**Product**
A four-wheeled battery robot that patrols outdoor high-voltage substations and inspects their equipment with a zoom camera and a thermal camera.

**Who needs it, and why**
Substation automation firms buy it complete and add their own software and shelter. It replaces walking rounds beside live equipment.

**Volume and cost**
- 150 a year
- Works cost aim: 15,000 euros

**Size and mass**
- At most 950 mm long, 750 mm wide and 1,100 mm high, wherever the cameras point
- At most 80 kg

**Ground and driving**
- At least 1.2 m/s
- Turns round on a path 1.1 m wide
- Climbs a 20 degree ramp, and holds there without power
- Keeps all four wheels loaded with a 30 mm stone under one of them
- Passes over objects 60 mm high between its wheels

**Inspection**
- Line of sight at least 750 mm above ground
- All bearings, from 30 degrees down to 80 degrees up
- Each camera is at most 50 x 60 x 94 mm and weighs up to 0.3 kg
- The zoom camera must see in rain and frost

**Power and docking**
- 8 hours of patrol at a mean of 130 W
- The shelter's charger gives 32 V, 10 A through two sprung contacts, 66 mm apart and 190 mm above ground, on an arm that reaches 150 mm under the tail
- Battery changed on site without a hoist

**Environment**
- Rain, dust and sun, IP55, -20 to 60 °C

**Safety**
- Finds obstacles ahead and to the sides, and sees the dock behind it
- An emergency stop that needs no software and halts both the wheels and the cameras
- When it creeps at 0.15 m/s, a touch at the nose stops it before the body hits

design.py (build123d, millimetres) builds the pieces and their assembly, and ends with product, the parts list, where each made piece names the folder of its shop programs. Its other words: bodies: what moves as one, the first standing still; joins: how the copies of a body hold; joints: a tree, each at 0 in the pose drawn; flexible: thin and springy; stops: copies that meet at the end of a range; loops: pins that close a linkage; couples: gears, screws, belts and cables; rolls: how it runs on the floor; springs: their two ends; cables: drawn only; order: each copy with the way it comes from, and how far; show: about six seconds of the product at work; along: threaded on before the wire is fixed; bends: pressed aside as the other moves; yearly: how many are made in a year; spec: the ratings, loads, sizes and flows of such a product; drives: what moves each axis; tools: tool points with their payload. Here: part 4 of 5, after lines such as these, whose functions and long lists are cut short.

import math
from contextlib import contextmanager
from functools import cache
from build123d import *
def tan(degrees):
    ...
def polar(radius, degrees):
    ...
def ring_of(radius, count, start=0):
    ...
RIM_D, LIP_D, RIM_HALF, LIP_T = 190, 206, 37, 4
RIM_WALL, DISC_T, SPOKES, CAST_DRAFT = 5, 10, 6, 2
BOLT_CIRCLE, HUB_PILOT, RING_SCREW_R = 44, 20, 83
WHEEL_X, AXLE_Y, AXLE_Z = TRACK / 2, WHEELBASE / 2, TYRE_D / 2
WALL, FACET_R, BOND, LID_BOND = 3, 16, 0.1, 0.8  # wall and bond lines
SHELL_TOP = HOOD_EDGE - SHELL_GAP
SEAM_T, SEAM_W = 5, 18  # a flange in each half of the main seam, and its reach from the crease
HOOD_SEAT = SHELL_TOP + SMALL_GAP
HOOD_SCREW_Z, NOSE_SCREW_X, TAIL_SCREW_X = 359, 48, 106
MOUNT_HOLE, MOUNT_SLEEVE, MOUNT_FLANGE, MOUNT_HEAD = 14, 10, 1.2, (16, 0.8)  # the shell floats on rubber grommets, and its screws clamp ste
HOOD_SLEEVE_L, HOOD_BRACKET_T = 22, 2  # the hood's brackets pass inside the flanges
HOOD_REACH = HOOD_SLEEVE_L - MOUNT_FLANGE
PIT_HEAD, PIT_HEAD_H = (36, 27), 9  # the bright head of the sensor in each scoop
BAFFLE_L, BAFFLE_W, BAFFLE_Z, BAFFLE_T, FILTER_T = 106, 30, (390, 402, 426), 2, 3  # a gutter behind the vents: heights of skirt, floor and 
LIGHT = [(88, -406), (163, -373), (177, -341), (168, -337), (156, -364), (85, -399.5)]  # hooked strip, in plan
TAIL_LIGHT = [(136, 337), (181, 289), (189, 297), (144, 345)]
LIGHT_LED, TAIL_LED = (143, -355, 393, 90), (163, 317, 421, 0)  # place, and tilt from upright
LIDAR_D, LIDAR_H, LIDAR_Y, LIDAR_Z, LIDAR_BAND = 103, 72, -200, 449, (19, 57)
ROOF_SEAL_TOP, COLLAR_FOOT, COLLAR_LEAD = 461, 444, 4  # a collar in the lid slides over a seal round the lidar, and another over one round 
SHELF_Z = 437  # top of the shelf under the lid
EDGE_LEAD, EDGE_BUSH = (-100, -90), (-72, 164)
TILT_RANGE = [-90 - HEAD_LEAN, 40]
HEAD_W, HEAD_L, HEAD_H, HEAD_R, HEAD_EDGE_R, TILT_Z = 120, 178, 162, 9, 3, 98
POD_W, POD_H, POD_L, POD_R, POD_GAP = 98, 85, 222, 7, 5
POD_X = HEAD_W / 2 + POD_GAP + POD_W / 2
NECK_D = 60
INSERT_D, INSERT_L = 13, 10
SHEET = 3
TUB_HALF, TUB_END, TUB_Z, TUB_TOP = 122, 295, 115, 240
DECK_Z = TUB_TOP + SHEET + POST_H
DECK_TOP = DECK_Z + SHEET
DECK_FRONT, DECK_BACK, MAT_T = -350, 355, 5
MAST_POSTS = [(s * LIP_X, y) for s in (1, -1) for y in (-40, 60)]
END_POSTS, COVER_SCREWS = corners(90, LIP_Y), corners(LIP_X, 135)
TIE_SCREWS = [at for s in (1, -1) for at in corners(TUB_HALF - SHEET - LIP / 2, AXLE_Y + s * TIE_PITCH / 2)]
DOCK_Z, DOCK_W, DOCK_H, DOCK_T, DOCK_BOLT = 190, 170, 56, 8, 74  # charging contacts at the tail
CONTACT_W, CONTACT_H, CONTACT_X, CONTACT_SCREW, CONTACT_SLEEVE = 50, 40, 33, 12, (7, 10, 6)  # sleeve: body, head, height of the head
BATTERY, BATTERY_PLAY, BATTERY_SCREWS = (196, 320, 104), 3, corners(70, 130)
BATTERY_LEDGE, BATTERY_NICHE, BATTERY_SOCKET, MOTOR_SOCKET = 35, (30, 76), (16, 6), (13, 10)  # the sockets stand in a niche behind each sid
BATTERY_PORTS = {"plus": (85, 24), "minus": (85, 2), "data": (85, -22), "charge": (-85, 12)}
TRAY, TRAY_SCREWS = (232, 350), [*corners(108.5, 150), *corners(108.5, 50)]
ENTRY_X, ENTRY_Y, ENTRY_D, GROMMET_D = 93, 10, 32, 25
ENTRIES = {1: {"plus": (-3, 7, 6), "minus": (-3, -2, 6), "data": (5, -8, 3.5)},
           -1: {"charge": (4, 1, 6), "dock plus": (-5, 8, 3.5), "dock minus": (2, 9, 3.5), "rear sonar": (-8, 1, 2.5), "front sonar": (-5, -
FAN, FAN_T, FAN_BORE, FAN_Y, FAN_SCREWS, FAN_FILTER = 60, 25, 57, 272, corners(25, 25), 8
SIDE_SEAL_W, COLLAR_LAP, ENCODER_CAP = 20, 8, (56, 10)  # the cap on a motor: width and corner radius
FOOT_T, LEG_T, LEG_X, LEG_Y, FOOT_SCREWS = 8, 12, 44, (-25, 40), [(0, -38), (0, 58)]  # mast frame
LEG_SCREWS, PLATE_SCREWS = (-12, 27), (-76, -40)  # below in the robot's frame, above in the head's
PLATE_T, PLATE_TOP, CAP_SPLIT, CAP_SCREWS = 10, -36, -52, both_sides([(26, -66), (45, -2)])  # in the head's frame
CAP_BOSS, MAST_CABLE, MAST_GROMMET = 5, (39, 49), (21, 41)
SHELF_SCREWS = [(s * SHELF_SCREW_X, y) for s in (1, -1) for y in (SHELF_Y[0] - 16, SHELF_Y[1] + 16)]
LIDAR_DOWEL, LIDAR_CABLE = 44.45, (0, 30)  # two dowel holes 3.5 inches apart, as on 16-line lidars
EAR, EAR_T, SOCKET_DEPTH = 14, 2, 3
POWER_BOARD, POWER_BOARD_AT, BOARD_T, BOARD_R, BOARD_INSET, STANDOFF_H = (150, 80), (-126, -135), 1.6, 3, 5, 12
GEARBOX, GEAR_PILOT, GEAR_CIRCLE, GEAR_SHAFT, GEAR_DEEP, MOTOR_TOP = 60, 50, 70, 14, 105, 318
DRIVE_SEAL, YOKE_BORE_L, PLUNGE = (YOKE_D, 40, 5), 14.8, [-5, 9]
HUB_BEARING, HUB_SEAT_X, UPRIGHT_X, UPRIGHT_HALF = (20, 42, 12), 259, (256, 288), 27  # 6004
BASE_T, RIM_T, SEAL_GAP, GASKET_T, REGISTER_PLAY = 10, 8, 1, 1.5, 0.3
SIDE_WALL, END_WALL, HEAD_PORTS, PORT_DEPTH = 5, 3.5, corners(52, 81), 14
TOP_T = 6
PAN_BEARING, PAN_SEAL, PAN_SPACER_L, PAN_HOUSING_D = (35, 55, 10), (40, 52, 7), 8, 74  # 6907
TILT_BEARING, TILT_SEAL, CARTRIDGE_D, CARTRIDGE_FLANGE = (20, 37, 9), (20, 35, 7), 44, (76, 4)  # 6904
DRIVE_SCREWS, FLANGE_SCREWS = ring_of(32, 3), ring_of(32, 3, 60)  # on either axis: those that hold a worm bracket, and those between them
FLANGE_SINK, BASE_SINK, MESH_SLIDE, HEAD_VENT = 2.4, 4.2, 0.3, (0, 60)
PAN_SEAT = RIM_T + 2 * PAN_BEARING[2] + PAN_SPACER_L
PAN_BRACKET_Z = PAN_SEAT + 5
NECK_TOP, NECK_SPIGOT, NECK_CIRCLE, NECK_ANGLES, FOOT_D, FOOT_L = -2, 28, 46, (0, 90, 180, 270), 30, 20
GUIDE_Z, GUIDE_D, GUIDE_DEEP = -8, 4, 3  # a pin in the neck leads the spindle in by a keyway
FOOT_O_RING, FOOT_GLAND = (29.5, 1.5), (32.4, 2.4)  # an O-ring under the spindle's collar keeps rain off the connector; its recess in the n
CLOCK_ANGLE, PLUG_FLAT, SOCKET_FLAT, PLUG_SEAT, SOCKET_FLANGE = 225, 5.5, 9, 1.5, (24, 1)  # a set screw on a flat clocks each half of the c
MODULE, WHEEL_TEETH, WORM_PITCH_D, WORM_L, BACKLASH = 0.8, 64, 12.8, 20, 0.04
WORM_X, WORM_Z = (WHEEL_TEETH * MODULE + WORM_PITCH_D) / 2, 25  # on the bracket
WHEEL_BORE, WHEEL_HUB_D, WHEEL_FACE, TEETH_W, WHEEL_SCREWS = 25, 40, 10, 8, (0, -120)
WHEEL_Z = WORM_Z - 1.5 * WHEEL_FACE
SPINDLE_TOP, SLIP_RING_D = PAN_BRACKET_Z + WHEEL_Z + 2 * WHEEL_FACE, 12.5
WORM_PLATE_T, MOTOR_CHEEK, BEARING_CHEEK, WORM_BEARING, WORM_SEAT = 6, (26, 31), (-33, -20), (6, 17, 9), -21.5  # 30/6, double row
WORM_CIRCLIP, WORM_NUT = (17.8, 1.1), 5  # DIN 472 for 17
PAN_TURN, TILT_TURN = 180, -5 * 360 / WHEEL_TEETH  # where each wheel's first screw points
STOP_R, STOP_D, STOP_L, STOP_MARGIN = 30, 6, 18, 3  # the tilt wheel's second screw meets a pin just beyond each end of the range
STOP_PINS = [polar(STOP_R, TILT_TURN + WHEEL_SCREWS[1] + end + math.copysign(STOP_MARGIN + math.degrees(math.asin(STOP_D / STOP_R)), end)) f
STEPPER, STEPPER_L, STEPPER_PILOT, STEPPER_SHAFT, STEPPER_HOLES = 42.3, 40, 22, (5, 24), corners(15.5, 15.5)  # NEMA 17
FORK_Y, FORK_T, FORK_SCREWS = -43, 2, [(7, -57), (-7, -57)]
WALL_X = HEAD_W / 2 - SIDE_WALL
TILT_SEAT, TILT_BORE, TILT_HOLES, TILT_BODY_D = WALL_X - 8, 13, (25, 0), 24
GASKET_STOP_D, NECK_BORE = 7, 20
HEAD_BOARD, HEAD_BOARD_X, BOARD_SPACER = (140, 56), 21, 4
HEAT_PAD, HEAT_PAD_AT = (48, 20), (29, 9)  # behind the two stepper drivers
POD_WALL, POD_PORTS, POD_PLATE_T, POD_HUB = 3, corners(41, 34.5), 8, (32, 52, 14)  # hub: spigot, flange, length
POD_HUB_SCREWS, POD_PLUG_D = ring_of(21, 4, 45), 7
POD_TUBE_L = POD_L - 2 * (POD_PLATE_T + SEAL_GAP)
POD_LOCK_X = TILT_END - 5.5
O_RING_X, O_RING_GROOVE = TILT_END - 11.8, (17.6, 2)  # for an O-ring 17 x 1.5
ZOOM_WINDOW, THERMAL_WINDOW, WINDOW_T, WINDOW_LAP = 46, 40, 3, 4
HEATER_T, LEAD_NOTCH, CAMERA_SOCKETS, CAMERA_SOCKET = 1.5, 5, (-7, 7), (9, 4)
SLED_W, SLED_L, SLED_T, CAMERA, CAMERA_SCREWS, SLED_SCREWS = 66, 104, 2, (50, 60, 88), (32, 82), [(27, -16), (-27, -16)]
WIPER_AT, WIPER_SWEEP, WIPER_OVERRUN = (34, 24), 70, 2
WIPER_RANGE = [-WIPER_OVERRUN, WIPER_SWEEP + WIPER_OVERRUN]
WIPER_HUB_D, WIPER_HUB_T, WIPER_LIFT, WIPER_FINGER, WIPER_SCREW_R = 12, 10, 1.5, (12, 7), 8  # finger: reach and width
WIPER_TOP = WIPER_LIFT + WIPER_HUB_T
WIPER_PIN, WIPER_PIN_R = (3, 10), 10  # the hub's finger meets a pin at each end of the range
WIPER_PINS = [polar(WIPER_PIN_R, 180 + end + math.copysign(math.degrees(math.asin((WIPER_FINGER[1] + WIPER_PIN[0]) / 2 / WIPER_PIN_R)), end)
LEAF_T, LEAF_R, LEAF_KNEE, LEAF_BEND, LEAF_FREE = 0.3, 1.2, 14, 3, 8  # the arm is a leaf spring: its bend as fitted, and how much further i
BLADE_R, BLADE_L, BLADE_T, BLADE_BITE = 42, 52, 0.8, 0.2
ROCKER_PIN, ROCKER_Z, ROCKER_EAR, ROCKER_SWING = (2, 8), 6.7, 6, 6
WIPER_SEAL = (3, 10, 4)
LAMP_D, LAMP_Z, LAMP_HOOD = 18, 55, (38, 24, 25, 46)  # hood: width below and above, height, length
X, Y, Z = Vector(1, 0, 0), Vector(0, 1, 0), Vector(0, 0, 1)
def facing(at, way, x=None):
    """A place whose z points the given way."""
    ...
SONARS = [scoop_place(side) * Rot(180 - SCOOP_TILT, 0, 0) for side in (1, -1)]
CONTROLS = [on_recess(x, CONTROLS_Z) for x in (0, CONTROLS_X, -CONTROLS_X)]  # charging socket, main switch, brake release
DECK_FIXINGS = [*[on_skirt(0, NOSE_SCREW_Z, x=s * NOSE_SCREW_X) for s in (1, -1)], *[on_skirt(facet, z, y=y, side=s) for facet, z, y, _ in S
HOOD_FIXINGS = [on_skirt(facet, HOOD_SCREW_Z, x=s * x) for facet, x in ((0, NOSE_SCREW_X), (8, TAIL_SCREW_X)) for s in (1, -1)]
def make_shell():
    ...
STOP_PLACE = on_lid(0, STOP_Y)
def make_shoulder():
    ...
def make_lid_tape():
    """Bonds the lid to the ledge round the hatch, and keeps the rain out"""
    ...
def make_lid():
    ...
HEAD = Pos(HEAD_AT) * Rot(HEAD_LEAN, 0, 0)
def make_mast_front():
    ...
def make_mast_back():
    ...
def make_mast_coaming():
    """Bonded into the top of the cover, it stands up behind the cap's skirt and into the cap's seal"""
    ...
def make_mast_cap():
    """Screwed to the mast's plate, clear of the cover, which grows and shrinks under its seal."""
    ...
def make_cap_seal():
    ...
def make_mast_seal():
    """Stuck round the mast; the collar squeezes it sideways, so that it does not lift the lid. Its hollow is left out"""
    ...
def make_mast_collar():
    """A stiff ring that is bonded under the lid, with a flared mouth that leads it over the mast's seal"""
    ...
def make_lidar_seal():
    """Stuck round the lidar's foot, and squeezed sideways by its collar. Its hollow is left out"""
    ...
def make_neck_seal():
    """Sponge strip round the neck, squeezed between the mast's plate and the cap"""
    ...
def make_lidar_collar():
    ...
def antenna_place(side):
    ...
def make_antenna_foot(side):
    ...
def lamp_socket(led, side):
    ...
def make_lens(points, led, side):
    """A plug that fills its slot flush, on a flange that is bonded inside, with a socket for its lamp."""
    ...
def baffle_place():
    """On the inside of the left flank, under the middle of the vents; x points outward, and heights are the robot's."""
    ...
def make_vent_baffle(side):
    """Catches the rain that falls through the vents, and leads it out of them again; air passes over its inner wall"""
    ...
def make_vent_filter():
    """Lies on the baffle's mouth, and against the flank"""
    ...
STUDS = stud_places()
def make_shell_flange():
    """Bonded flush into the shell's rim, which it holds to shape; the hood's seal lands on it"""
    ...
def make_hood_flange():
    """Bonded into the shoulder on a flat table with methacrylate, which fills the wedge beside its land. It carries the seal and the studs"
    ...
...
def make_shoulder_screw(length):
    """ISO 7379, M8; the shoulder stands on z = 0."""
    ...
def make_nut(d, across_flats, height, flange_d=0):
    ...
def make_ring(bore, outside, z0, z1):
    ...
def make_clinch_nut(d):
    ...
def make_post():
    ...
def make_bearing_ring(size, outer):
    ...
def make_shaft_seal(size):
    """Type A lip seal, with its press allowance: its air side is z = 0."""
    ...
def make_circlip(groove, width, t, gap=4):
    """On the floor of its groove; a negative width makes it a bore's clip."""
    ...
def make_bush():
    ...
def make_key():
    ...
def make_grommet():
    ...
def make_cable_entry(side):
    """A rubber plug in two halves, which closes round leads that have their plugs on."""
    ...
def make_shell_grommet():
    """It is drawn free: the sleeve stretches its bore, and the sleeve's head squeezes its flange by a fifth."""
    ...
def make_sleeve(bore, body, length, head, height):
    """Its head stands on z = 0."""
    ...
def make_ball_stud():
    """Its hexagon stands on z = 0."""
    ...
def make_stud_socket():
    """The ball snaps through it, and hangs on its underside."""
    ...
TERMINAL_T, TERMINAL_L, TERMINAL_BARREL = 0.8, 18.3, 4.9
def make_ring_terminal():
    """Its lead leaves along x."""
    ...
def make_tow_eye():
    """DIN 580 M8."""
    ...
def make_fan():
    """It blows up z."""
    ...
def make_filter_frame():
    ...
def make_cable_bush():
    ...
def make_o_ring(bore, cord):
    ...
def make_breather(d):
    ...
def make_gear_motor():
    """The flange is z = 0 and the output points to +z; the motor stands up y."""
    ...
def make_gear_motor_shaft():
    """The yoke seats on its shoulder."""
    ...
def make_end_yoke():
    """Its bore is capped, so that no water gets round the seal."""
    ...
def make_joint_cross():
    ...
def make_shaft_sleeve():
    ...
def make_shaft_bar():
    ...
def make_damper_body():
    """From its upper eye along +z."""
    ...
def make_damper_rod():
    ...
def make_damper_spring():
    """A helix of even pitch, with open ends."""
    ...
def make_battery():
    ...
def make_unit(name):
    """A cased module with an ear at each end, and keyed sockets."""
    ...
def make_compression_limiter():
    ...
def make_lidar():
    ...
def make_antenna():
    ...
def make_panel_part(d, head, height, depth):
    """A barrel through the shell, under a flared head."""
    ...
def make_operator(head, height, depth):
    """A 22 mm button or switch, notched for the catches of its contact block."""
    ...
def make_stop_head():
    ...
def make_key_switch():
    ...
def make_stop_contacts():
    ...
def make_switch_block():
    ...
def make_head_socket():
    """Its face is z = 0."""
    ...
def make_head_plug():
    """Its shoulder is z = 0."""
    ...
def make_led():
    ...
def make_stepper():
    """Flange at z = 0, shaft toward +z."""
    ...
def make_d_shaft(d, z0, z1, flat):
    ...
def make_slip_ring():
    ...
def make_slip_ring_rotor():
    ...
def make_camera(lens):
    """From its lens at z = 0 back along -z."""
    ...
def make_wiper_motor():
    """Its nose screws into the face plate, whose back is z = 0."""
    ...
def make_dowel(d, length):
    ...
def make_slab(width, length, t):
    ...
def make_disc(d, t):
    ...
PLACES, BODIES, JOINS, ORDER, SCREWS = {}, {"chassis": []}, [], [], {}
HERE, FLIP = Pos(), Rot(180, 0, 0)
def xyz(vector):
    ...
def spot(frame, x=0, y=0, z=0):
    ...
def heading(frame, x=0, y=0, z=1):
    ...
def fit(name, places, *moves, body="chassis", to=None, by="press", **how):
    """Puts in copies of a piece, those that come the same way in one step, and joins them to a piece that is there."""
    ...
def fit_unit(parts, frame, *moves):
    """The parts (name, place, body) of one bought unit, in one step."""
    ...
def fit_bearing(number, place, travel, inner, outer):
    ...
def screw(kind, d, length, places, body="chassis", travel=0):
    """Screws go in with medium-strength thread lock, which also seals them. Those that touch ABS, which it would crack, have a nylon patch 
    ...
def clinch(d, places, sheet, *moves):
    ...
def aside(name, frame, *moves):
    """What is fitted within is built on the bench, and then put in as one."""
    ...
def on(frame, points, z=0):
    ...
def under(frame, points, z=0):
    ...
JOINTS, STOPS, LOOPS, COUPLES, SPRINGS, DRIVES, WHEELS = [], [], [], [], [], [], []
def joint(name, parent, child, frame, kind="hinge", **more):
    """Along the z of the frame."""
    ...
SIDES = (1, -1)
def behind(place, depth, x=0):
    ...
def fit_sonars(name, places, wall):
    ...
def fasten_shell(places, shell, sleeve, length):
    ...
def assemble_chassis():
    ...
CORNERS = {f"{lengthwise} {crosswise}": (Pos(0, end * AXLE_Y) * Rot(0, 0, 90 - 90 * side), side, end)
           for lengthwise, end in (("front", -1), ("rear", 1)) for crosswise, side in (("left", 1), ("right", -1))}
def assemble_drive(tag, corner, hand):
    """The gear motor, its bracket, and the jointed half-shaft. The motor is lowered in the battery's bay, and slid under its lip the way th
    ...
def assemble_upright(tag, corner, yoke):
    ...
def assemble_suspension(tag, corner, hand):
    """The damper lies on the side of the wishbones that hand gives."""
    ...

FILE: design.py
def assemble_wheel(tag, corner):
    wheel, centre = f"{tag} wheel", corner * on_side(1, 0, AXLE_Z, WHEEL_X)
    with aside(wheel, centre, 120):
        rim = fit("Rim", centre, body=wheel)
        WHEELS.append([wheel, fit("Tyre", centre, 100, body=wheel, to=rim)])
        fit("Bead ring", centre * Pos(0, 0, RIM_HALF), 30, body=wheel)
        screw("Countersunk screw", 4, 16, on(centre, ring_of(RING_SCREW_R, SPOKES), RIM_HALF + LIP_T), wheel)
    screw("Cap screw", 6, 18, on(centre, ring_of(BOLT_CIRCLE / 2, SPOKES, 30), RIM_HALF), wheel)


# ---------------------------------------------------------------- assembly: battery, deck, mast and hood
def fit_module(name, place):
    fit(name, place, 70)
    screw("Button screw", 4, 8, on(place, unit_screws(name), EAR_T))


def fit_seals(sheet, z, collar):
    for side, hand in ((1, "left"), (-1, "right")):
        fit(f"Cable entry {hand}", Pos(side * ENTRY_X, ENTRY_Y, z), 20, to=sheet)
    fit(collar, on(HERE, [(0, AXLE_Y), (0, -AXLE_Y)], z), 20, to=sheet, by="glue")


def assemble_battery():
    """To change it, its plugs are pulled through the side hatches; then two straps let it down on its tray, and it slides out under the robot."""
    with aside("battery", HERE, -112):
        fit("Battery tray", Pos(0, 0, TUB_Z - SHEET))
        fit("Battery", Pos(0, 0, TUB_Z), 20)
        screw("Button screw", 6, 12, under(HERE, BATTERY_SCREWS, TUB_Z - SHEET))
    screw("Button screw", 5, 10, under(HERE, TRAY_SCREWS, TUB_Z - SHEET))
    top = TUB_TOP + SHEET
    with aside("cover", HERE, 110):
        fit_seals(fit("Chassis cover", Pos(0, 0, TUB_TOP)), top, "Motor collar")
    screw("Button screw", 6, 12, on(HERE, COVER_SCREWS, top))
    screw("Tie screw with thread lock", 6, 12, on(HERE, TIE_SCREWS, top))
    fit("Post", on(HERE, [*MAST_POSTS, *END_POSTS], top), 14)


def assemble_body():
    with aside("body", HERE, 200):
        deck = fit("Deck", HERE)
        clinch(5, [place * Pos(0, 0, -WALL - SHEET) * FLIP for place in DECK_FIXINGS], deck)
        clinch(5, under(HERE, SHELF_SCREWS, DECK_Z), deck)
        clinch(4, [hole for name, place in DECK_UNITS for hole in under(place, unit_screws(name), -SHEET)], deck)
        clinch(4, under(FAN_PLACE, FAN_SCREWS, -SHEET), deck)
        clinch(6, under(HERE, FOOT_SCREWS, DECK_Z), deck)
        fit("Standoff", on(POWER_BOARD_PLACE, board_screws(POWER_BOARD)), -20, to=deck)
        fit_seals(deck, DECK_TOP, "Deck collar")
        fit_unit([("Filter frame", FAN_PLACE, "chassis"), ("Filter mat", FAN_PLACE, "chassis")], FAN_PLACE, 20)
        fit("Fan", FAN_PLACE * Pos(0, 0, FAN_FILTER), 20)
        screw("Cap screw", 4, 40, on(FAN_PLACE, FAN_SCREWS, FAN_FILTER + FAN_T))
        fit("Power board", POWER_BOARD_PLACE * Pos(0, 0, STANDOFF_H), 40)
        screw("Cap screw", 3, 6, on(POWER_BOARD_PLACE, board_screws(POWER_BOARD), STANDOFF_H + BOARD_T))
        for name, place in DECK_UNITS:
            fit_module(name, place)
        with aside("shell", HERE, -150):
            shell = fit("Shell", HERE)
            ring = fit("Shell flange", HERE, 20, to=shell, by="glue")
            fit("Stud socket", on(HERE, STUDS, SHELL_TOP), 12, to=ring)
        fasten_shell(DECK_FIXINGS, shell, "Shell sleeve", 12)
        for name, end in (("Nose", -1), ("Tail", 1)):
            fit(f"{name} mat", HERE, (0, -6 * end, 6), 90, to=deck, by="glue")
        fit("Side seal", HERE, (-12, 0, 12), 90, to=deck, by="glue")
        fit("Side seal", Pos(0, 0, 2 * DECK_TOP + MAT_T) * Rot(0, 180, 0), (-12, 0, -12), -90, to=deck, by="glue")
        fit_sonars("Pit sensor", SONARS, WALL)
        socket, switch, release = CONTROLS
        fit("Main switch", switch, 40)
        fit("Brake release", release, 40)
        fit("Charging socket", socket, 40)
        fit("Panel nut", [place * Pos(0, 0, -WALL) * FLIP for place in CONTROLS], 30)
        for contacts, place, operator in (("Switch block", switch, "Main switch-1"), ("Release contacts", release, "Brake release-1")):
            fit(contacts, place, -12, (0, 80, 0), to=operator, by="snap")
    screw("Button screw", 6, 12, on(HERE, END_POSTS, DECK_TOP))


def assemble_mast_frame():
    floor, lidar = Pos(0, 0, DECK_TOP), Pos(0, LIDAR_Y, SHELF_Z)
    with aside("mast frame", HERE, 100):
        fit("Mast foot", floor)
        fit("Mast leg", on(HERE, [(s * LEG_X, 0) for s in SIDES]), 20)
        screw("Countersunk screw", 6, 20, under(floor, [(s * LEG_X, y) for s in SIDES for y in LEG_SCREWS]))
        fit_module("Inertial unit", floor * Pos(0, 0, FOOT_T))
    screw("Countersunk screw", 6, 20, on(floor, FOOT_SCREWS, FOOT_T))  # they centre the mast on the deck, and keep it there when the deck comes off
    screw("Cap screw", 6, 20, on(floor, MAST_POSTS, FOOT_T))
    with aside("shelf", HERE, 400):
        shelf = fit("Shelf", HERE)
        fit("Grommet", on(HERE, SHELF_GROMMETS, SHELF_Z), 10, to=shelf)
        with aside("lidar base", HERE, 20):
            base = fit("Lidar base", lidar)
            fit("Dowel", on(lidar, [(s * LIDAR_DOWEL, 0) for s in SIDES], -SHEET), 25, to=base)
        fit_unit([(name, Pos(0, LIDAR_Y, LIDAR_Z), "chassis") for name in ("Lidar", "Lidar window")], HERE, 30)
        fit("Lidar screw", lidar * Pos(0, 0, -SHEET) * FLIP, 25)
        fit("Lidar seal", Pos(0, LIDAR_Y, ROOF_SEAL_TOP), 90, to="Lidar-1", by="glue")
    screw("Button screw", 5, 10, on(floor, SHELF_SCREWS, SHEET))


def assemble_hood():
    """With its four screws and their sleeves out, the hood pulls its studs from their sockets, slides up the mast and opens the deck; with the head off, it lifts away."""
    with aside("hood", HERE, 78, (0, 44, 122), (0, 4, 14), 230):
        shoulder = fit("Shoulder", HERE)
        for side, hand in ((1, "left"), (-1, "right")):
            for kind, lamp, led in (("Head", "White LED", LIGHT_LED), ("Tail", "Red LED", TAIL_LED)):
                lens = fit(f"{kind} lens {hand}", HERE, -90, to=shoulder, by="glue")
                fit(lamp, lamp_socket(led, side) * Pos(0, 0, -1), -60, to=lens, by="glue")
            with aside(f"{hand} vent", HERE, (-30 * side, 0, -30)):
                baffle = fit(f"Vent baffle {hand}", HERE)
                pad = Pos(0, 0, BAFFLE_Z[2] + FILTER_T / 2) * Rot(0, 90 - 90 * side, 0) * baffle_place()
                fit("Vent filter", pad, 10 * side, to=baffle, by="glue")
            JOINS.append([baffle, shoulder, "glue"])
        for name, end, x in (("Nose", -1, NOSE_SCREW_X), ("Tail", 1, TAIL_SCREW_X)):
            for s, hole in zip(SIDES, HOOD_FIXINGS[1 + end:]):
                bracket = fit(f"{name} hood bracket", hood_bracket_place(end, s * x), -60, to=shoulder, by="glue")
                clinch(5, behind(hole, HOOD_REACH + HOOD_BRACKET_T), bracket)
        with aside("hood flange", HERE, -60):
            ring = fit("Hood flange", HERE)
            fit("Ball stud", under(HERE, STUDS, HOOD_SEAT), 16)
            fit("Lock nut M4", on(HERE, STUDS, HOOD_SEAT + SEAM_T), 12)
        JOINS.append([ring, shoulder, "glue"])
        fit("Shell seal", HERE, -60, to=ring, by="glue")
        tape = fit("Lid tape", HERE, 40, to=shoulder, by="glue")
        lid = fit("Lid", HERE, 80, to=tape, by="glue")
        fit("Lidar collar", Pos(0, LIDAR_Y), 30, to=lid, by="glue")
        fit("Mast collar", HERE, -120, to=lid, by="glue")
        for side, hand in ((1, "left"), (-1, "right")):
            foot = fit(f"Antenna foot {hand}", antenna_place(side), 30, to=lid, by="glue")
            fit("Antenna insert", antenna_place(side), 15, to=foot)  # melted into a smaller hole, not pressed
            fit("Antenna", antenna_place(side), 15)
        button, _ = fit_unit([("Stop button", STOP_PLACE, "chassis"), ("Stop button head", STOP_PLACE, "chassis")], STOP_PLACE, 30)
        fit("Panel nut", behind(STOP_PLACE, WALL + 0.12), 20)
        fit("Stop contacts", STOP_PLACE, -12, to=button, by="snap")
    fasten_shell(HOOD_FIXINGS, "Shell-1", "Hood sleeve", 30)


def assemble_mast():
    top = HEAD * Pos(0, 0, PLATE_TOP)
    with aside("mast cover", HERE, 260):
        front = fit("Mast front", HERE)
        coaming = fit("Mast coaming", HERE, (0, 70, 0), to=front, by="glue")
        back = fit("Mast back", HERE, (0, 115, 0), to=front, by="glue")
        fit("Mast seal", HERE, -40, to=front, by="glue")
    JOINS.append([coaming, back, "glue"])
    with aside("mast top", HEAD, 60):
        fit("Mast plate", top * Pos(0, 0, -PLATE_T))
        neck = fit("Neck", HEAD, 20)
        fit("Head socket", HEAD * Pos(0, 0, SOCKET_Z) * Rot(0, 0, CLOCK_ANGLE), 40)
        screw("Set screw", 4, 8, HEAD * radial(SOCKET_FLAT + 8, CLOCK_ANGLE, SOCKET_SCREW_Z), travel=24)
        fit("Guide pin", HEAD * radial(FOOT_D / 2 - GUIDE_DEEP + 0.5, 90, GUIDE_Z), 20, to=neck)
        fit("Neck seal", top, 45, to=neck, by="glue")
        screw("Cap screw", 5, 20, under(top, [polar(NECK_CIRCLE / 2, a) for a in NECK_ANGLES], -PLATE_T))
    screw("Countersunk screw", 6, 20, on(top, [(s * LEG_X, y) for s in SIDES for y in PLATE_SCREWS]))
    with aside("mast cap", HEAD, 60):
        cap = fit("Mast cap", HERE)
        fit("Cap seal", HERE, tuple(heading(HEAD, z=-20)), to=cap, by="glue")
    screw("Shell screw", 4, 12, on(top, CAP_SCREWS, CAP_BOSS))


# ---------------------------------------------------------------- assembly: head
def wheel_screws(hub, second, body):
    """The first bears on the shaft's flat."""
    for angle, tip, length in zip(WHEEL_SCREWS, (WHEEL_BORE / 2 - 1, WHEEL_BORE / 2), (8, second)):
        screw("Set screw", 6, length, hub * radial(tip + length, angle, WHEEL_FACE / 2), body)


def assemble_worm_drive(axis, bracket, wheel, ratio, speed, travel):
    """Both drives ride in the centre housing. The bracket slides in until the worm meets its wheel, and is screwed fast there."""
    rotor = f"{axis} worm"
    worm, flange = bracket * facing((WORM_X, 0, WORM_Z), Y, -X), bracket * facing((WORM_X, MOTOR_CHEEK[1], WORM_Z), -Y, -X)
    with aside(f"{axis} drive", bracket, (travel, 0, 0)):
        frame = fit("Worm bracket", bracket, body="head")
        if axis == "tilt":
            fit("Stop pin", on(bracket, STOP_PINS), 20, body="head", to=frame)
        with aside(rotor, worm, -70):
            thread = fit("Worm", worm, body=rotor)
            inner, outer = fit_bearing("30-6", worm * Pos(0, 0, WORM_NUT_Z), -20, rotor, "head")
            fit("Lock nut M5", worm * Pos(0, 0, WORM_NUT_Z) * FLIP, 10, body=rotor)
        fit("Bore circlip 17", worm * Pos(0, 0, WORM_NUT_Z - 1.05), -12, body="head", to=frame, by="snap")
        motor = fit_unit([("Stepper motor", flange, "head"), ("Stepper shaft", flange, rotor)], flange, -30)
        screw("Cap screw", 3, 8, on(flange, STEPPER_HOLES, MOTOR_CHEEK[1] - MOTOR_CHEEK[0]), "head")
        screw("Set screw", 3, 5, worm * facing((7, 0, WORM_SCREW_Z), X), rotor)
    JOINS.extend([[inner, thread, "press"], [outer, frame, "press"]])
    joint(rotor, "head", rotor, worm)
    COUPLES.append({"follows": rotor, "drive": axis, "ratio": ratio, "between": [thread, wheel]})
    # 0.2 N m at speed x 64 x 0.42, greased; the worm's lead of 3.6 degrees locks it when the current is off
    DRIVES.append({"joint": axis, "by": motor, "rated": 4, "peak": 6, "speed": speed})


def assemble_pan():
    width, bracket = PAN_BEARING[2], HEAD * Pos(0, 0, PAN_BRACKET_Z)
    spindle = fit("Spindle", HEAD)
    lower = fit_bearing(6907, HEAD * Pos(0, 0, RIM_T), 75, "chassis", "head")
    fit("Pan spacer", HEAD * Pos(0, 0, RIM_T + width), 65, body="head")
    upper = fit_bearing(6907, HEAD * Pos(0, 0, PAN_SEAT - width), 55, "chassis", "head")
    fit("Shaft circlip 35", HEAD * Pos(0, 0, PAN_SEAT + 0.1), 45, to=spindle, by="snap")
    housing = fit("Pan housing", HEAD, 75, body="head")
    for inner, outer in (lower, upper):
        JOINS.extend([[inner, spindle, "press"], [outer, housing, "press"]])
    hub = bracket * Pos(0, 0, WHEEL_Z) * Rot(0, 0, PAN_TURN)
    wheel = fit("Worm wheel", hub, 30)
    wheel_screws(hub, 8, "chassis")
    with aside("head base", HEAD, -45):
        base = fit("Head base", HEAD, body="head")
        fit("Pan seal", HEAD, -20, body="head", to=base)
        fit("Head breather", under(HEAD, [HEAD_VENT]), 12, body="head", to=base)
    screw("Countersunk screw", 4, 16, under(HEAD, FLANGE_SCREWS), "head")
    assemble_worm_drive("pan", bracket, wheel, WHEEL_TEETH, 60, 70)
    screw("Cap screw", 4, 45, under(HEAD, DRIVE_SCREWS, BASE_SINK), "head")
    fit("Head plug", HEAD * Pos(0, 0, FOOT_Z + PLUG_SEAT) * Rot(0, 0, CLOCK_ANGLE), 110)
    screw("Set screw", 4, 8, HEAD * radial(PLUG_FLAT + 8, CLOCK_ANGLE, PLUG_SCREW_Z), travel=12)
    fit("Spindle O-ring", HEAD * Pos(0, 0, NECK_TOP - FOOT_GLAND[1] / 2), -35)
    top = HEAD * Pos(0, 0, SPINDLE_TOP)
    ring, _ = fit_unit([("Slip ring", top, "chassis"), ("Slip ring rotor", top, "head")], top, 30)
    JOINS.append([ring, spindle, "glue"])
    fit("Slip ring fork", HEAD, 85, body="head")
    screw("Cap screw", 3, 6, on(HEAD, FORK_SCREWS, BASE_T + FORK_T), "head")
    joint("pan", "chassis", "head", HEAD)


def fit_gasket(name, place, ports, travel, body):
    """Closed-cell EPDM sponge, too soft to bow a cover; with a metal stop round each screw, so that the screws clamp solid and the sponge gives a third."""
    with aside(f"{name} {len(PLACES.get(name, [])) + 1}", place, travel):
        gasket = fit(name, place, body=body)
        fit("Gasket stop", on(place, ports, -SEAL_GAP / 2), 6, body=body, to=gasket)


def fit_cartridge(side):
    face = HEAD * tilt_place(side, HEAD_W / 2)
    with aside(f"cartridge {side + 2}", face, 40):
        cartridge = fit("Cartridge", face, body="head")
        inner, outer = fit_bearing(6904, HEAD * tilt_place(side, TILT_SEAT), -20, "pods", "head")
        fit("Tilt seal", face * Pos(0, 0, CARTRIDGE_FLANGE[1]) * FLIP, -20, body="head", to=cartridge)
    JOINS.extend([[outer, cartridge, "press"], [inner, "Tilt shaft-1", "glue"]])
    JOINS.append([cartridge, "Head housing-1", "glue"])  # flange sealant, which parts again; the screws carry it
    seat = face * Pos(0, 0, CARTRIDGE_FLANGE[1] - FLANGE_SINK)
    screw("Button screw", 4, 6, on(seat, FLANGE_SCREWS + DRIVE_SCREWS * (side > 0)), "head")
    return on(seat, DRIVE_SCREWS)


def assemble_tilt():
    """The tilt axis is built into the housing on the bench, while both its ends are open."""
    bracket = HEAD * tilt_place(1, -WALL_X)
    hub = bracket * Pos(0, 0, WHEEL_Z) * Rot(0, 0, TILT_TURN)
    fit_gasket("Head gasket", HEAD * Pos(0, 0, RIM_T + SEAL_GAP / 2), HEAD_PORTS, 100, "head")
    with aside("tilt unit", HEAD, 100):
        fit("Head housing", HEAD, body="head")
        screws = fit_cartridge(-1)
        wheel = fit("Worm wheel", hub, (*polar(90, -TILT_TURN), 0), body="pods")
        shaft = fit("Tilt shaft", HEAD * tilt_place(1), 150, body="pods")
        fit_cartridge(1)
        wheel_screws(hub, 20, "pods")
        assemble_worm_drive("tilt", bracket, wheel, -WHEEL_TEETH, 40, 100)
        screw("Button screw", 4, 12, screws, "head")
        fit("Cable bush", [HEAD * tilt_place(1, x) * facing((TILT_BODY_D / 2, 0, 0), X) for x in TILT_HOLES], 60, body="pods", to=shaft)
    screw("Countersunk screw", 4, 20, under(HEAD, HEAD_PORTS), "head")
    fit_gasket("Head gasket", HEAD * Pos(0, 0, HEAD_H - TOP_T - SEAL_GAP / 2), HEAD_PORTS, 20, "head")
    boss = HEAD * HEAD_BOARD_PLACE
    with aside("head cover", HEAD, 50):
        cover = fit("Head cover", HEAD, body="head")
        fit("Heat pad", boss * Pos(*HEAT_PAD_AT), 20, body="head", to=cover, by="glue")
        fit("Board spacer", on(boss, board_screws(HEAD_BOARD)), 20, body="head")
        fit("Head board", boss * Pos(0, 0, BOARD_SPACER), 20, body="head")
        screw("Cap screw", 3, 10, on(boss, board_screws(HEAD_BOARD), BOARD_SPACER + BOARD_T), "head")
    screw("Countersunk screw", 4, 16, on(HEAD, HEAD_PORTS, HEAD_H), "head")
    joint("tilt", "head", "pods", HEAD * tilt_place(1), range=TILT_RANGE)


def pod_place(side):
    return HEAD * facing((side * POD_X, 0, TILT_Z), -Y, X)


def assemble_wiper(face, front):
    """At each power-up the motor runs back at low current until the hub meets the upper pin, and counts its pulses from there."""
    pivot = face * Pos(*WIPER_AT)
    pins = [fit("Wiper stop", place, 12, body="pods", to=front) for place in on(pivot, WIPER_PINS, -WIPER_PIN[1] / 2)]
    motor = fit_unit([("Wiper motor", pivot * Pos(0, 0, -BASE_T), "pods"), ("Wiper shaft", pivot * Pos(0, 0, -BASE_T) * Rot(0, 0, 90), "wiper")], face, -30)
    fit("Wiper seal", pivot * FLIP, -20, body="pods", to=front)
    hub = fit("Wiper hub", pivot, 20, body="wiper")
    screw("Set screw", 3, 5, pivot * WIPER_SET_SCREW, "wiper")
    rocker = pivot * facing((-BLADE_R, 0, ROCKER_Z), Y)
    with aside("wiper", face, 20):
        holder = fit("Blade holder", pivot, body="blade")
        fit("Wiper blade", pivot, -10, body="blade", to=holder, by="glue")
        fit("Wiper arm", pivot, 15, body="wiper")
        fit("Rocker pin", rocker * Pos(0, 0, -ROCKER_PIN[1] / 2), 12, body="blade", to=holder, by="glue")
    screw("Pod screw", 3, 6, pivot * Pos(-WIPER_SCREW_R, 0, WIPER_TOP + LEAF_T), "wiper")
    joint("wiper", "pods", "wiper", pivot, range=WIPER_RANGE)
    joint("blade", "wiper", "blade", rocker, range=[-ROCKER_SWING, ROCKER_SWING])
    STOPS.extend({"joint": "wiper", "at": end, "between": [hub, pin]} for end, pin in zip(WIPER_RANGE, pins))
    DRIVES.append({"joint": "wiper", "by": motor, "rated": 0.1, "peak": 0.3, "speed": 180})


def assemble_pod(kind, side):
    pod, wall = pod_place(side), HEAD * tilt_place(side, POD_X - POD_W / 2)
    face, back = pod * Pos(0, 0, POD_L / 2), pod * Pos(0, 0, -POD_L / 2) * Rot(0, 180, 0)
    sled = face * Pos(0, 0, -BASE_T)
    fit("O-ring", HEAD * tilt_place(side, O_RING_X), 20, body="pods")
    with aside(f"{kind} pod", wall, 40):
        tube = fit(f"{kind} pod tube", pod, body="pods")
        fit("Pod hub", wall, 5, (0, side * 140, 0), body="pods", to=tube, by="glue")  # flange sealant; the screws carry it
        screw("Countersunk screw", 3, 12, under(wall, POD_HUB_SCREWS), "pods")
        if side > 0:
            fit("Cable bush", pod * facing((0, POD_H / 2 - POD_WALL, LAMP_CABLE_Z), -Y, X), 10, (0, 60, 0), body="pods", to=tube)
    lock = HEAD * tilt_place(side, POD_LOCK_X)
    screw("Set screw", 6, 16, lock * facing((-25, 0, 0), -X), "pods")
    fit("Pod breather", lock * facing((-POD_H / 2, 0, 0), -X), 12, body="pods", to=tube)
    for end in (face, back):
        fit_gasket("Pod gasket", end * Pos(0, 0, -POD_PLATE_T - SEAL_GAP / 2), POD_PORTS, 20, "pods")
    with aside(f"{kind} camera", face, 130):
        front = fit(f"{kind} face", face, body="pods")
        if side < 0:
            fit("Window heater", face * Pos(0, 0, -WINDOW_T - HEATER_T), 15, body="pods", to=front, by="glue")
        fit(f"{kind} window", face * Pos(0, 0, -WINDOW_T), 15, body="pods", to=front if side > 0 else "Window heater-1", by="glue")
        if side > 0:
            assemble_wiper(face, front)
        fit("Camera sled", sled, -50, body="pods")
        screw("Cap screw", 3, 6, under(sled, SLED_SCREWS, -SLED_T), "pods")
        fit(f"{kind} camera", sled, -110, body="pods")
        screw("Button screw", 3, 6, [sled * facing((0, -CAMERA[1] / 2 - SLED_T, -z), -Y) for z in CAMERA_SCREWS], "pods")
    fit("Pod back", back, 30, body="pods")
    screw("Pod screw", 4, 16, [*on(face, POD_PORTS, -4), *on(back, POD_PORTS, -4)], "pods")
    if side > 0:
        roof = pod * Pos(0, POD_H / 2, POD_TUBE_L / 2)
        hood = fit("Lamp hood", roof, (0, 30, 0), body="pods", to=tube, by="glue")
        fit("Fill lamp", roof * Pos(0, LAMP_Z - POD_H / 2, -20), 30, body="pods", to=hood, by="glue")


def assemble_robot():
    assemble_chassis()
    yokes = {tag: assemble_drive(tag, corner, side * end) for tag, (corner, side, end) in CORNERS.items()}
    for tag, (corner, side, end) in CORNERS.items():
        assemble_upright(tag, corner, yokes[tag])
        assemble_suspension(tag, corner, side * end)
    assemble_battery()
    assemble_body()
    assemble_mast_frame()
    assemble_mast()
    assemble_hood()
    with aside("head", HEAD, 50):
        assemble_pan()
        assemble_tilt()
        assemble_pod("Zoom", 1)
        assemble_pod("Thermal", -1)
    screw("Countersunk screw", 5, 20, [HEAD * place for place in lock_places(NECK_D / 2)])
    for tag, (corner, _, _) in CORNERS.items():
        assemble_wheel(tag, corner)


assemble_robot()


def copies(name, piece):
    return [place * piece for place in PLACES[name]]


if __name__ == "__main__":
    assembly = Compound(children=[
        *copies("Chassis", make_chassis()),  # Chassis
        *copies("Corner angle", make_corner_angle()),  # Corner angle
        *copies("Clinch nut M5", make_clinch_nut(5)),  # Clinch nut M5
        *copies("Clinch nut M6", make_clinch_nut(6)),  # Clinch nut M6
        *copies("Clinch nut M4", make_clinch_nut(4)),  # Clinch nut M4
        *copies("Side hatch", make_side_hatch()),  # Side hatch
        *copies("Tow eye", make_tow_eye()),  # Tow eye
        *copies("Bumper bracket", make_bumper_bracket()),  # Bumper bracket
        *copies("Bumper", make_bumper()),  # Bumper
        *copies("Safety edge", make_safety_edge()),  # Safety edge
        *copies("Compression limiter", make_compression_limiter()),  # Compression limiter
        *copies("Dock insulator", make_dock_insulator()),  # Dock insulator
        *copies("Charging contact", make_charging_contact()),  # Charging contact
        *copies("Contact sleeve", make_sleeve(4.3, CONTACT_SLEEVE[0], DOCK_T, *CONTACT_SLEEVE[1:])),  # Contact sleeve
        *copies("Ring terminal", make_ring_terminal()),  # Ring terminal
        *copies("Lock nut M4", make_nut(4, 7, 5)),  # Lock nut M4
        *copies("Gear motor", make_gear_motor()),  # Gear motor
        *copies("Gear motor shaft", make_gear_motor_shaft()),  # Gear motor shaft
        *copies("Suspension bracket", make_suspension_bracket()),  # Suspension bracket
        *copies("Drive seal", make_shaft_seal(DRIVE_SEAL)),  # Drive seal
        *copies("End yoke", make_end_yoke()),  # End yoke
        *copies("Joint cross", make_joint_cross()),  # Joint cross
        *copies("Shaft sleeve", make_shaft_sleeve()),  # Shaft sleeve
        *copies("Shaft bar", make_shaft_bar()),  # Shaft bar
        *copies("Upright", make_upright()),  # Upright
        *copies("Bearing 6004 inner ring", make_bearing_ring(HUB_BEARING, outer=False)),  # Bearing 6004 inner ring
        *copies("Bearing 6004 outer ring", make_bearing_ring(HUB_BEARING, outer=True)),  # Bearing 6004 outer ring
        *copies("Bore circlip 42", make_circlip(44.5, -4.1, 1.75)),  # Bore circlip 42
        *copies("Hub", make_hub()),  # Hub
        *copies("Shaft circlip 20", make_circlip(19, 2.6, 1.2)),  # Shaft circlip 20
        *copies("Key", make_key()),  # Key
        *copies("Lower wishbone", make_lower_wishbone()),  # Lower wishbone
        *copies("Bush", make_bush()),  # Bush
        *copies("Upper wishbone", make_upper_wishbone()),  # Upper wishbone
        *copies("Damper body", make_damper_body()),  # Damper body
        *copies("Damper rod", make_damper_rod()),  # Damper rod
        *copies("Damper spring", make_damper_spring()),  # Damper spring
        *copies("Pivot screw 100", make_shoulder_screw(100)),  # Pivot screw 100
        *copies("Pivot nut", make_nut(8, 13, 9.4, 17.9)),  # Pivot nut
        *copies("Pivot screw 80", make_shoulder_screw(80)),  # Pivot screw 80
        *copies("Pivot screw 50", make_shoulder_screw(50)),  # Pivot screw 50

        *copies("Battery", make_battery()),  # Battery
        *copies("Battery tray", make_battery_tray()),  # Battery tray
        *copies("Chassis cover", make_chassis_cover()),  # Chassis cover
        *copies("Cable entry left", make_cable_entry(1)),  # Cable entry left
        *copies("Cable entry right", make_cable_entry(-1)),  # Cable entry right
        *copies("Motor collar", make_motor_collar(GEARBOX, 4)),  # Motor collar
        *copies("Deck collar", make_motor_collar(*ENCODER_CAP)),  # Deck collar
        *copies("Grommet", make_grommet()),  # Grommet
        *copies("Post", make_post()),  # Post
        *copies("Deck", make_deck()),  # Deck
        *copies("Standoff", make_ring(3, 4.2, 0, STANDOFF_H)),  # Standoff
        *copies("Power board", make_power_board()),  # Power board
        *copies("Servo driver", make_unit("Servo driver")),  # Servo driver
        *copies("Computer", make_unit("Computer")),  # Computer
        *copies("Wireless bridge", make_unit("Wireless bridge")),  # Wireless bridge
        *copies("Ethernet switch", make_unit("Ethernet switch")),  # Ethernet switch
        *copies("Converter", make_unit("Converter")),  # Converter
        *copies("Contactor", make_unit("Contactor")),  # Contactor
        *copies("Fuse holder", make_unit("Fuse holder")),  # Fuse holder
        *copies("Bus bar", make_unit("Bus bar")),  # Bus bar
        *copies("Fuse block", make_unit("Fuse block")),  # Fuse block
        *copies("Charge diode", make_unit("Charge diode")),  # Charge diode
        *copies("Filter frame", make_filter_frame()),  # Filter frame
        *copies("Filter mat", make_disc(FAN_BORE, FAN_FILTER - 2)),  # Filter mat
        *copies("Fan", make_fan()),  # Fan
        *copies("Shell", make_shell()),  # Shell
        *copies("Shell flange", make_shell_flange()),  # Shell flange
        *copies("Stud socket", make_stud_socket()),  # Stud socket
        *copies("Shell grommet", make_shell_grommet()),  # Shell grommet
        *copies("Shell sleeve", make_sleeve(5.3, MOUNT_SLEEVE, WALL + MOUNT_FLANGE, *MOUNT_HEAD)),  # Shell sleeve
        *copies("Nose mat", make_nose_mat()),  # Nose mat
        *copies("Tail mat", make_tail_mat()),  # Tail mat
        *copies("Side seal", make_side_seal()),  # Side seal
        *copies("Ultrasonic sensor", make_panel_part(18, (22, 21), 3, 20)),  # Ultrasonic sensor
        *copies("Pit sensor", make_panel_part(18, PIT_HEAD, PIT_HEAD_H, 20)),  # Pit sensor
        *copies("Sensor nut", make_nut(18, 24, 4)),  # Sensor nut
        *copies("Stop button", make_operator((29.5, 28), 11, 13)),  # Stop button
        *copies("Stop button head", make_stop_head()),  # Stop button head
        *copies("Main switch", make_operator((29.5, 20), 16, 26)),  # Main switch
        *copies("Brake release", make_key_switch()),  # Brake release
        *copies("Charging socket", make_panel_part(22, (28, 26), 10, 26)),  # Charging socket
        *copies("Panel nut", make_nut(22, 27, 3)),  # Panel nut
        *copies("Stop contacts", make_stop_contacts()),  # Stop contacts
        *copies("Switch block", make_switch_block()),  # Switch block
        *copies("Release contacts", make_switch_block()),  # Release contacts
        *copies("Shell seal", make_shell_seal()),  # Shell seal
        *copies("Mast foot", make_mast_foot()),  # Mast foot
        *copies("Mast leg", make_mast_leg()),  # Mast leg
        *copies("Inertial unit", make_unit("Inertial unit")),  # Inertial unit
        *copies("Shelf", make_shelf()),  # Shelf
        *copies("Cable bush", make_cable_bush()),  # Cable bush
        *copies("Lidar base", make_lidar_base()),  # Lidar base
        *copies("Dowel", make_dowel(4, 20)),  # Dowel
        *copies("Lidar", make_lidar()),  # Lidar
        *copies("Lidar window", make_ring(LIDAR_D - 6, LIDAR_D - 1, *LIDAR_BAND)),  # Lidar window
        *copies("Lidar screw", make_cap_screw(6.35, 22.2)),  # Lidar screw
        *copies("Lidar seal", make_lidar_seal()),  # Lidar seal
        *copies("Mast front", make_mast_front()),  # Mast front
        *copies("Mast coaming", make_mast_coaming()),  # Mast coaming
        *copies("Mast back", make_mast_back()),  # Mast back
        *copies("Mast seal", make_mast_seal()),  # Mast seal
        *copies("Mast plate", make_mast_plate()),  # Mast plate
        *copies("Neck", make_neck()),  # Neck
        *copies("Head socket", make_head_socket()),  # Head socket
        *copies("Guide pin", make_dowel(GUIDE_D, 16)),  # Guide pin
        *copies("Neck seal", make_neck_seal()),  # Neck seal
        *copies("Mast cap", make_mast_cap()),  # Mast cap
        *copies("Cap seal", make_cap_seal()),  # Cap seal
        *copies("Shoulder", make_shoulder()),  # Shoulder
        *copies("Head lens left", make_lens(LIGHT, LIGHT_LED, 1)),  # Head lens left
        *copies("White LED", make_led()),  # White LED
        *copies("Tail lens left", make_lens(TAIL_LIGHT, TAIL_LED, 1)),  # Tail lens left
        *copies("Red LED", make_led()),  # Red LED
        *copies("Vent filter", make_vent_filter()),  # Vent filter
        *copies("Vent baffle left", make_vent_baffle(1)),  # Vent baffle left
        *copies("Vent baffle right", make_vent_baffle(-1)),  # Vent baffle right
        *copies("Head lens right", make_lens(LIGHT, LIGHT_LED, -1)),  # Head lens right
        *copies("Tail lens right", make_lens(TAIL_LIGHT, TAIL_LED, -1)),  # Tail lens right
        *copies("Nose hood bracket", make_hood_bracket(-1)),  # Nose hood bracket
        *copies("Tail hood bracket", make_hood_bracket(1)),  # Tail hood bracket
        *copies("Hood flange", make_hood_flange()),  # Hood flange
        *copies("Ball stud", make_ball_stud()),  # Ball stud
        *copies("Hood sleeve", make_sleeve(5.3, MOUNT_SLEEVE, HOOD_SLEEVE_L, *MOUNT_HEAD)),  # Hood sleeve
        *copies("Lid tape", make_lid_tape()),  # Lid tape
        *copies("Lid", make_lid()),  # Lid
        *copies("Lidar collar", make_lidar_collar()),  # Lidar collar
        *copies("Mast collar", make_mast_collar()),  # Mast collar
        *copies("Antenna foot left", make_antenna_foot(1)),  # Antenna foot left
        *copies("Antenna insert", make_ring(10, INSERT_D, -INSERT_L, 0)),  # Antenna insert
        *copies("Antenna", make_antenna()),  # Antenna
        *copies("Antenna foot right", make_antenna_foot(-1)),  # Antenna foot right
        *copies("Spindle", make_spindle()),  # Spindle
        *copies("Bearing 6907 inner ring", make_bearing_ring(PAN_BEARING, outer=False)),  # Bearing 6907 inner ring
        *copies("Bearing 6907 outer ring", make_bearing_ring(PAN_BEARING, outer=True)),  # Bearing 6907 outer ring
        *copies("Pan spacer", make_pan_spacer()),  # Pan spacer
        *copies("Shaft circlip 35", make_circlip(33, 3.9, 1.5)),  # Shaft circlip 35
        *copies("Pan housing", make_pan_housing()),  # Pan housing
        *copies("Worm bracket", make_worm_bracket()),  # Worm bracket
        *copies("Worm", make_worm()),  # Worm
        *copies("Bearing 30-6 inner ring", make_bearing_ring(WORM_BEARING, outer=False)),  # Bearing 30-6 inner ring
        *copies("Bearing 30-6 outer ring", make_bearing_ring(WORM_BEARING, outer=True)),  # Bearing 30-6 outer ring
        *copies("Lock nut M5", make_nut(5, 8, 6.2)),  # Lock nut M5
        *copies("Bore circlip 17", make_circlip(WORM_CIRCLIP[0], -2.1, 1)),  # Bore circlip 17
        *copies("Stop pin", make_dowel(STOP_D, STOP_L)),  # Stop pin
        *copies("Stepper motor", make_stepper()),  # Stepper motor
        *copies("Stepper shaft", make_d_shaft(STEPPER_SHAFT[0], -19.9, STEPPER_SHAFT[1], 15)),  # Stepper shaft
        *copies("Worm wheel", make_worm_wheel()),  # Worm wheel
        *copies("Head base", make_head_base()),  # Head base
        *copies("Pan seal", make_shaft_seal(PAN_SEAL)),  # Pan seal
        *copies("Head breather", make_breather(POD_PLUG_D)),  # Head breather
        *copies("Slip ring", make_slip_ring()),  # Slip ring
        *copies("Slip ring rotor", make_slip_ring_rotor()),  # Slip ring rotor
        *copies("Head plug", make_head_plug()),  # Head plug
        *copies("Spindle O-ring", make_o_ring(*FOOT_O_RING)),  # Spindle O-ring
        *copies("Slip ring fork", make_slip_ring_fork()),  # Slip ring fork
        *copies("Head gasket", make_head_gasket()),  # Head gasket
        *copies("Gasket stop", make_ring(4.3, GASKET_STOP_D, 0, SEAL_GAP)),  # Gasket stop
        *copies("Head housing", make_head_housing()),  # Head housing
        *copies("Cartridge", make_cartridge()),  # Cartridge
        *copies("Bearing 6904 inner ring", make_bearing_ring(TILT_BEARING, outer=False)),  # Bearing 6904 inner ring
        *copies("Bearing 6904 outer ring", make_bearing_ring(TILT_BEARING, outer=True)),  # Bearing 6904 outer ring
        *copies("Tilt seal", make_shaft_seal(TILT_SEAL)),  # Tilt seal
        *copies("Tilt shaft", make_tilt_shaft()),  # Tilt shaft
        *copies("Head cover", make_head_cover()),  # Head cover
        *copies("Heat pad", make_slab(*HEAT_PAD, BOARD_SPACER + 0.5)),  # Heat pad
        *copies("Board spacer", make_ring(3.2, 6, 0, BOARD_SPACER)),  # Board spacer
        *copies("Head board", make_head_board()),  # Head board
        *copies("O-ring", make_o_ring(17, 1.5)),  # O-ring
        *copies("Zoom pod tube", make_zoom_pod_tube()),  # Zoom pod tube
        *copies("Pod hub", make_pod_hub()),  # Pod hub
        *copies("Pod breather", make_breather(POD_PLUG_D)),  # Pod breather
        *copies("Pod gasket", make_pod_gasket()),  # Pod gasket
        *copies("Zoom face", make_zoom_face()),  # Zoom face
        *copies("Zoom window", make_disc(ZOOM_WINDOW, WINDOW_T)),  # Zoom window
        *copies("Wiper motor", make_wiper_motor()),  # Wiper motor
        *copies("Wiper shaft", make_d_shaft(3, -7.9, BASE_T + WIPER_TOP + 1, 9)),  # Wiper shaft
        *copies("Wiper seal", make_shaft_seal(WIPER_SEAL)),  # Wiper seal
        *copies("Wiper stop", make_dowel(*WIPER_PIN)),  # Wiper stop
        *copies("Wiper hub", make_wiper_hub()),  # Wiper hub
        *copies("Wiper arm", make_wiper_arm()),  # Wiper arm
        *copies("Blade holder", make_blade_holder()),  # Blade holder
        *copies("Rocker pin", make_dowel(*ROCKER_PIN)),  # Rocker pin
        *copies("Wiper blade", make_wiper_blade()),  # Wiper blade
        *copies("Camera sled", make_camera_sled()),  # Camera sled
        *copies("Zoom camera", make_camera(True)),  # Zoom camera
        *copies("Pod back", make_pod_back()),  # Pod back
        *copies("Lamp hood", make_lamp_hood()),  # Lamp hood
        *copies("Fill lamp", make_disc(LAMP_D, 20)),  # Fill lamp
        *copies("Thermal pod tube", make_thermal_pod_tube()),  # Thermal pod tube
        *copies("Thermal face", make_thermal_face()),  # Thermal face
        *copies("Window heater", make_ring(THERMAL_WINDOW - 2 * WINDOW_LAP, THERMAL_WINDOW, 0, HEATER_T)),  # Window heater
        *copies("Thermal window", make_disc(THERMAL_WINDOW, WINDOW_T)),  # Thermal window
        *copies("Thermal camera", make_camera(False)),  # Thermal camera
        *copies("Rim", make_rim()),  # Rim
        *copies("Tyre", make_tyre()),  # Tyre
        *copies("Bead ring", make_bead_ring()),  # Bead ring
        *copies("Button screw M3x6", make_button_screw(3, 6)),  # Button screw M3x6
        *copies("Button screw M4x6", make_button_screw(4, 6)),  # Button screw M4x6
        *copies("Button screw M4x8", make_button_screw(4, 8)),  # Button screw M4x8
        *copies("Button screw M4x12", make_button_screw(4, 12)),  # Button screw M4x12
        *copies("Button screw M5x10", make_button_screw(5, 10)),  # Button screw M5x10
        *copies("Button screw M5x16", make_button_screw(5, 16)),  # Button screw M5x16
        *copies("Button screw M6x12", make_button_screw(6, 12)),  # Button screw M6x12
        *copies("Button screw M6x20", make_button_screw(6, 20)),  # Button screw M6x20
        *copies("Cap screw M3x6", make_cap_screw(3, 6)),  # Cap screw M3x6
        *copies("Cap screw M3x8", make_cap_screw(3, 8)),  # Cap screw M3x8
        *copies("Cap screw M3x10", make_cap_screw(3, 10)),  # Cap screw M3x10
        *copies("Cap screw M4x40", make_cap_screw(4, 40)),  # Cap screw M4x40
        *copies("Cap screw M4x45", make_cap_screw(4, 45)),  # Cap screw M4x45
        *copies("Cap screw M5x10", make_cap_screw(5, 10)),  # Cap screw M5x10
        *copies("Cap screw M5x12", make_cap_screw(5, 12)),  # Cap screw M5x12
        *copies("Cap screw M5x16", make_cap_screw(5, 16)),  # Cap screw M5x16
        *copies("Cap screw M5x20", make_cap_screw(5, 20)),  # Cap screw M5x20
        *copies("Cap screw M6x18", make_cap_screw(6, 18)),  # Cap screw M6x18
        *copies("Cap screw M6x20", make_cap_screw(6, 20)),  # Cap screw M6x20
        *copies("Countersunk screw M3x12", make_countersunk_screw(3, 12)),  # Countersunk screw M3x12
        *copies("Countersunk screw M4x16", make_countersunk_screw(4, 16)),  # Countersunk screw M4x16
        *copies("Countersunk screw M4x20", make_countersunk_screw(4, 20)),  # Countersunk screw M4x20
        *copies("Countersunk screw M4x25", make_countersunk_screw(4, 25)),  # Countersunk screw M4x25
        *copies("Countersunk screw M5x20", make_countersunk_screw(5, 20)),  # Countersunk screw M5x20
        *copies("Countersunk screw M6x20", make_countersunk_screw(6, 20)),  # Countersunk screw M6x20
        *copies("Pod screw M3x6", make_cap_screw(3, 6)),  # Pod screw M3x6
        *copies("Pod screw M4x16", make_cap_screw(4, 16)),  # Pod screw M4x16
        *copies("Set screw M3x5", make_set_screw(3, 5)),  # Set screw M3x5
        *copies("Set screw M4x8", make_set_screw(4, 8)),  # Set screw M4x8
        *copies("Set screw M5x5", make_set_screw(5, 5)),  # Set screw M5x5
        *copies("Set screw M6x8", make_set_screw(6, 8)),  # Set screw M6x8
        *copies("Set screw M6x16", make_set_screw(6, 16)),  # Set screw M6x16
        *copies("Set screw M6x20", make_set_screw(6, 20)),  # Set screw M6x20
        *copies("Shell screw M4x12", make_button_screw(4, 12)),  # Shell screw M4x12
        *copies("Shell screw M5x12", make_button_screw(5, 12)),  # Shell screw M5x12
        *copies("Shell screw M5x30", make_button_screw(5, 30)),  # Shell screw M5x30
        *copies("Tie screw with thread lock M6x12", make_button_screw(6, 12)),  # Tie screw with thread lock M6x12
    ])

CABLES, BEND = [], 3.3  # bend radius, in diameters
RED, DARK, GREY, PATCH = "red rubber", "black rubber", "grey rubber", "blue rubber"
POWER_CORE, MOTOR_LEAD, HEAD_LEAD = 6, 6, 4.5  # 10 mm2; 5 x 1 or 2 x 1.5 mm2; 6 x 0.35 mm2
SIGNAL_LEAD, THIN_LEAD = 3.5, 2.5  # up to 8 x 0.14, 2 x 0.75 or 2.5 mm2; up to 6 x 0.08 or 2 x 0.25 mm2
PLUG_L = 18  # each lead leaves its socket straight, by the length of its plug
OVER_BATTERY, PAST_MOTORS = 224, 250  # the way of the leads in the tub


def cable(d, finish, *route, frame=HERE, body="chassis"):
    """Through its corners, which it rounds; a name among them is the body that carries the corners after it."""
    points, bodies = [], []
    for item in route:
        if isinstance(item, str):
            body = item
        else:
            points.append((frame * Pos(Vector(item))).position)
            bodies.append(body)
    ways = [(b - a).normalized() for a, b in zip(points, points[1:])]
    through = [[bodies[0], xyz(points[0]), xyz(ways[0])]]
    for at, carrier, before, after in zip(points[1:], bodies[1:], ways, ways[1:]):
        reach = BEND * d * tan(before.get_angle(after) / 2)
        if reach > 0.2:
            through += [[carrier, xyz(at - before * reach), xyz(before)], [carrier, xyz(at + after * reach), xyz(after)]]
    CABLES.append({"d": d, "finish": finish, "through": [*through, [bodies[-1], xyz(points[-1]), xyz(ways[-1])]]})


def lead_out(port, d, level):
    """From a socket, or from a list of corners that begins at one, to the height at which its cable runs."""
    if isinstance(port, list):
        return [*port, (*port[-1][:2], level)]
    at, way = port.position, Plane(port).z_dir
    if abs(way.Z) > 0.9:
        return [at, at + way * ((level - at.Z) / way.Z)]
    out = at + way * (PLUG_L + BEND * d)
    return [at, out, Vector(out.X, out.Y, level)] if abs(level - out.Z) > 2 * BEND * d else [at, out]


def run(d, finish, start, end, level, *lane):
    """Between two sockets, along a lane at one height."""
    cable(d, finish, *lead_out(start, d, level), *[(x, y, level) for x, y in lane], *reversed(lead_out(end, d, level)))


def in_entry(lead):
    side = 1 if lead in ENTRIES[1] else -1
    return side * ENTRY_X + ENTRIES[side][lead][0], ENTRY_Y + ENTRIES[side][lead][1]


def from_battery(lead):
    at, z = BATTERY_PORTS[lead], TUB_Z + BATTERY_LEDGE + BATTERY_SOCKET[1]
    return [(*at, z), (*at, z + PLUG_L + 6), (*in_entry(lead), OVER_BATTERY)]


def from_tub(lead, *route):
    """From an end of the tub, past the motors and over the battery."""
    x, y = in_entry(lead)
    return [*route, (x, math.copysign(PAST_MOTORS, route[0][1]), OVER_BATTERY), (x, y, OVER_BATTERY)]


def pair(socket):
    """Two leads on one terminal."""
    return [socket * Pos(s * 3.2, 0) for s in SIDES]


def sockets(name, copy=0):
    return [PLACES[name][copy] * socket for socket in unit_sockets(name)]


def plugs(name, places):
    return {key: PLACES[name][0] * Pos(x, y, BOARD_T) for key, (x, y) in places.items()}


def wire_power(drivers, computer, board):
    fuse, small, minus, contactor, converter = (sockets(name) for name in ("Fuse holder", "Fuse block", "Bus bar", "Contactor", "Converter"))
    fused, switched = pair(fuse[0]), pair(contactor[2])
    switch = pair(behind(CONTROLS[1], 60))
    run(POWER_CORE, RED, from_battery("plus"), fuse[1], 366)
    run(POWER_CORE, DARK, from_battery("minus"), minus[3], 360, (90, -95))
    run(POWER_CORE, RED, fused[0], contactor[0], 393)
    run(POWER_CORE, RED, switched[1], drivers[0][5], 387)
    run(POWER_CORE, RED, switched[0], drivers[1][9], 384, (100, 85))
    run(POWER_CORE, DARK, minus[2], drivers[0][6], 387)
    run(POWER_CORE, DARK, minus[1], drivers[1][8], 378, (30, -60))
    run(SIGNAL_LEAD, RED, fused[1], small[2], 357)
    run(SIGNAL_LEAD, RED, small[1], switch[0], 366, (104, -150), (104, 260))
    run(SIGNAL_LEAD, RED, switch[1], converter[0], 348, (76, 250), (76, -280))
    run(SIGNAL_LEAD, DARK, minus[0], converter[1], 354, (76, -280))
    run(SIGNAL_LEAD, DARK, converter[3], board["supply"], 378, (-76, -280))
    run(SIGNAL_LEAD, DARK, converter[2], computer[7], 357, (74, -280), (74, 200))
    run(THIN_LEAD, DARK, facing(spot(FAN_PLACE, -FAN / 2, -15, FAN_FILTER + FAN_T - 3), -X), board["fan"], 348, (-106, 60))


def wire_charge():
    """Each input has its diode, so that the plates and the socket are dead unless they are fed."""
    diode = sockets("Charge diode")
    plus, minus = ([spot(ring, TERMINAL_L, 0, 2), (*spot(ring, z=2)[:2], OVER_BATTERY)] for ring in PLACES["Ring terminal"])
    run(MOTOR_LEAD, DARK, from_battery("charge"), diode[0], 366, (-66, -40))
    run(SIGNAL_LEAD, RED, from_tub("dock plus", *plus), diode[1], 357, (-70, -40))
    run(SIGNAL_LEAD, DARK, from_tub("dock minus", *minus), diode[2], 369, (-62, -30))
    run(MOTOR_LEAD, DARK, [spot(behind(CONTROLS[0], 26)), spot(behind(CONTROLS[0], 60))], diode[3], 372, (18, 60))


def wire_stop(drivers, board):
    edge = BUMPER_PLACE * Pos(*EDGE_LEAD) * FLIP
    bush = [(EDGE_BUSH[0], y - TUB_END, EDGE_BUSH[1]) for y in (-30, 20)]
    run(THIN_LEAD, DARK, from_tub("edge", spot(edge), spot(edge, z=10), *bush), board["edge"], 354)
    run(SIGNAL_LEAD, DARK, behind(STOP_PLACE, 47), board["stop"], 378, (-78, 70))
    run(SIGNAL_LEAD, DARK, board["coil"], sockets("Contactor")[1], 372, (0, -102))
    run(THIN_LEAD, DARK, board["front torque"], drivers[0][9], 363)
    run(THIN_LEAD, DARK, board["rear torque"], drivers[1][5], 363, (-84, 70))
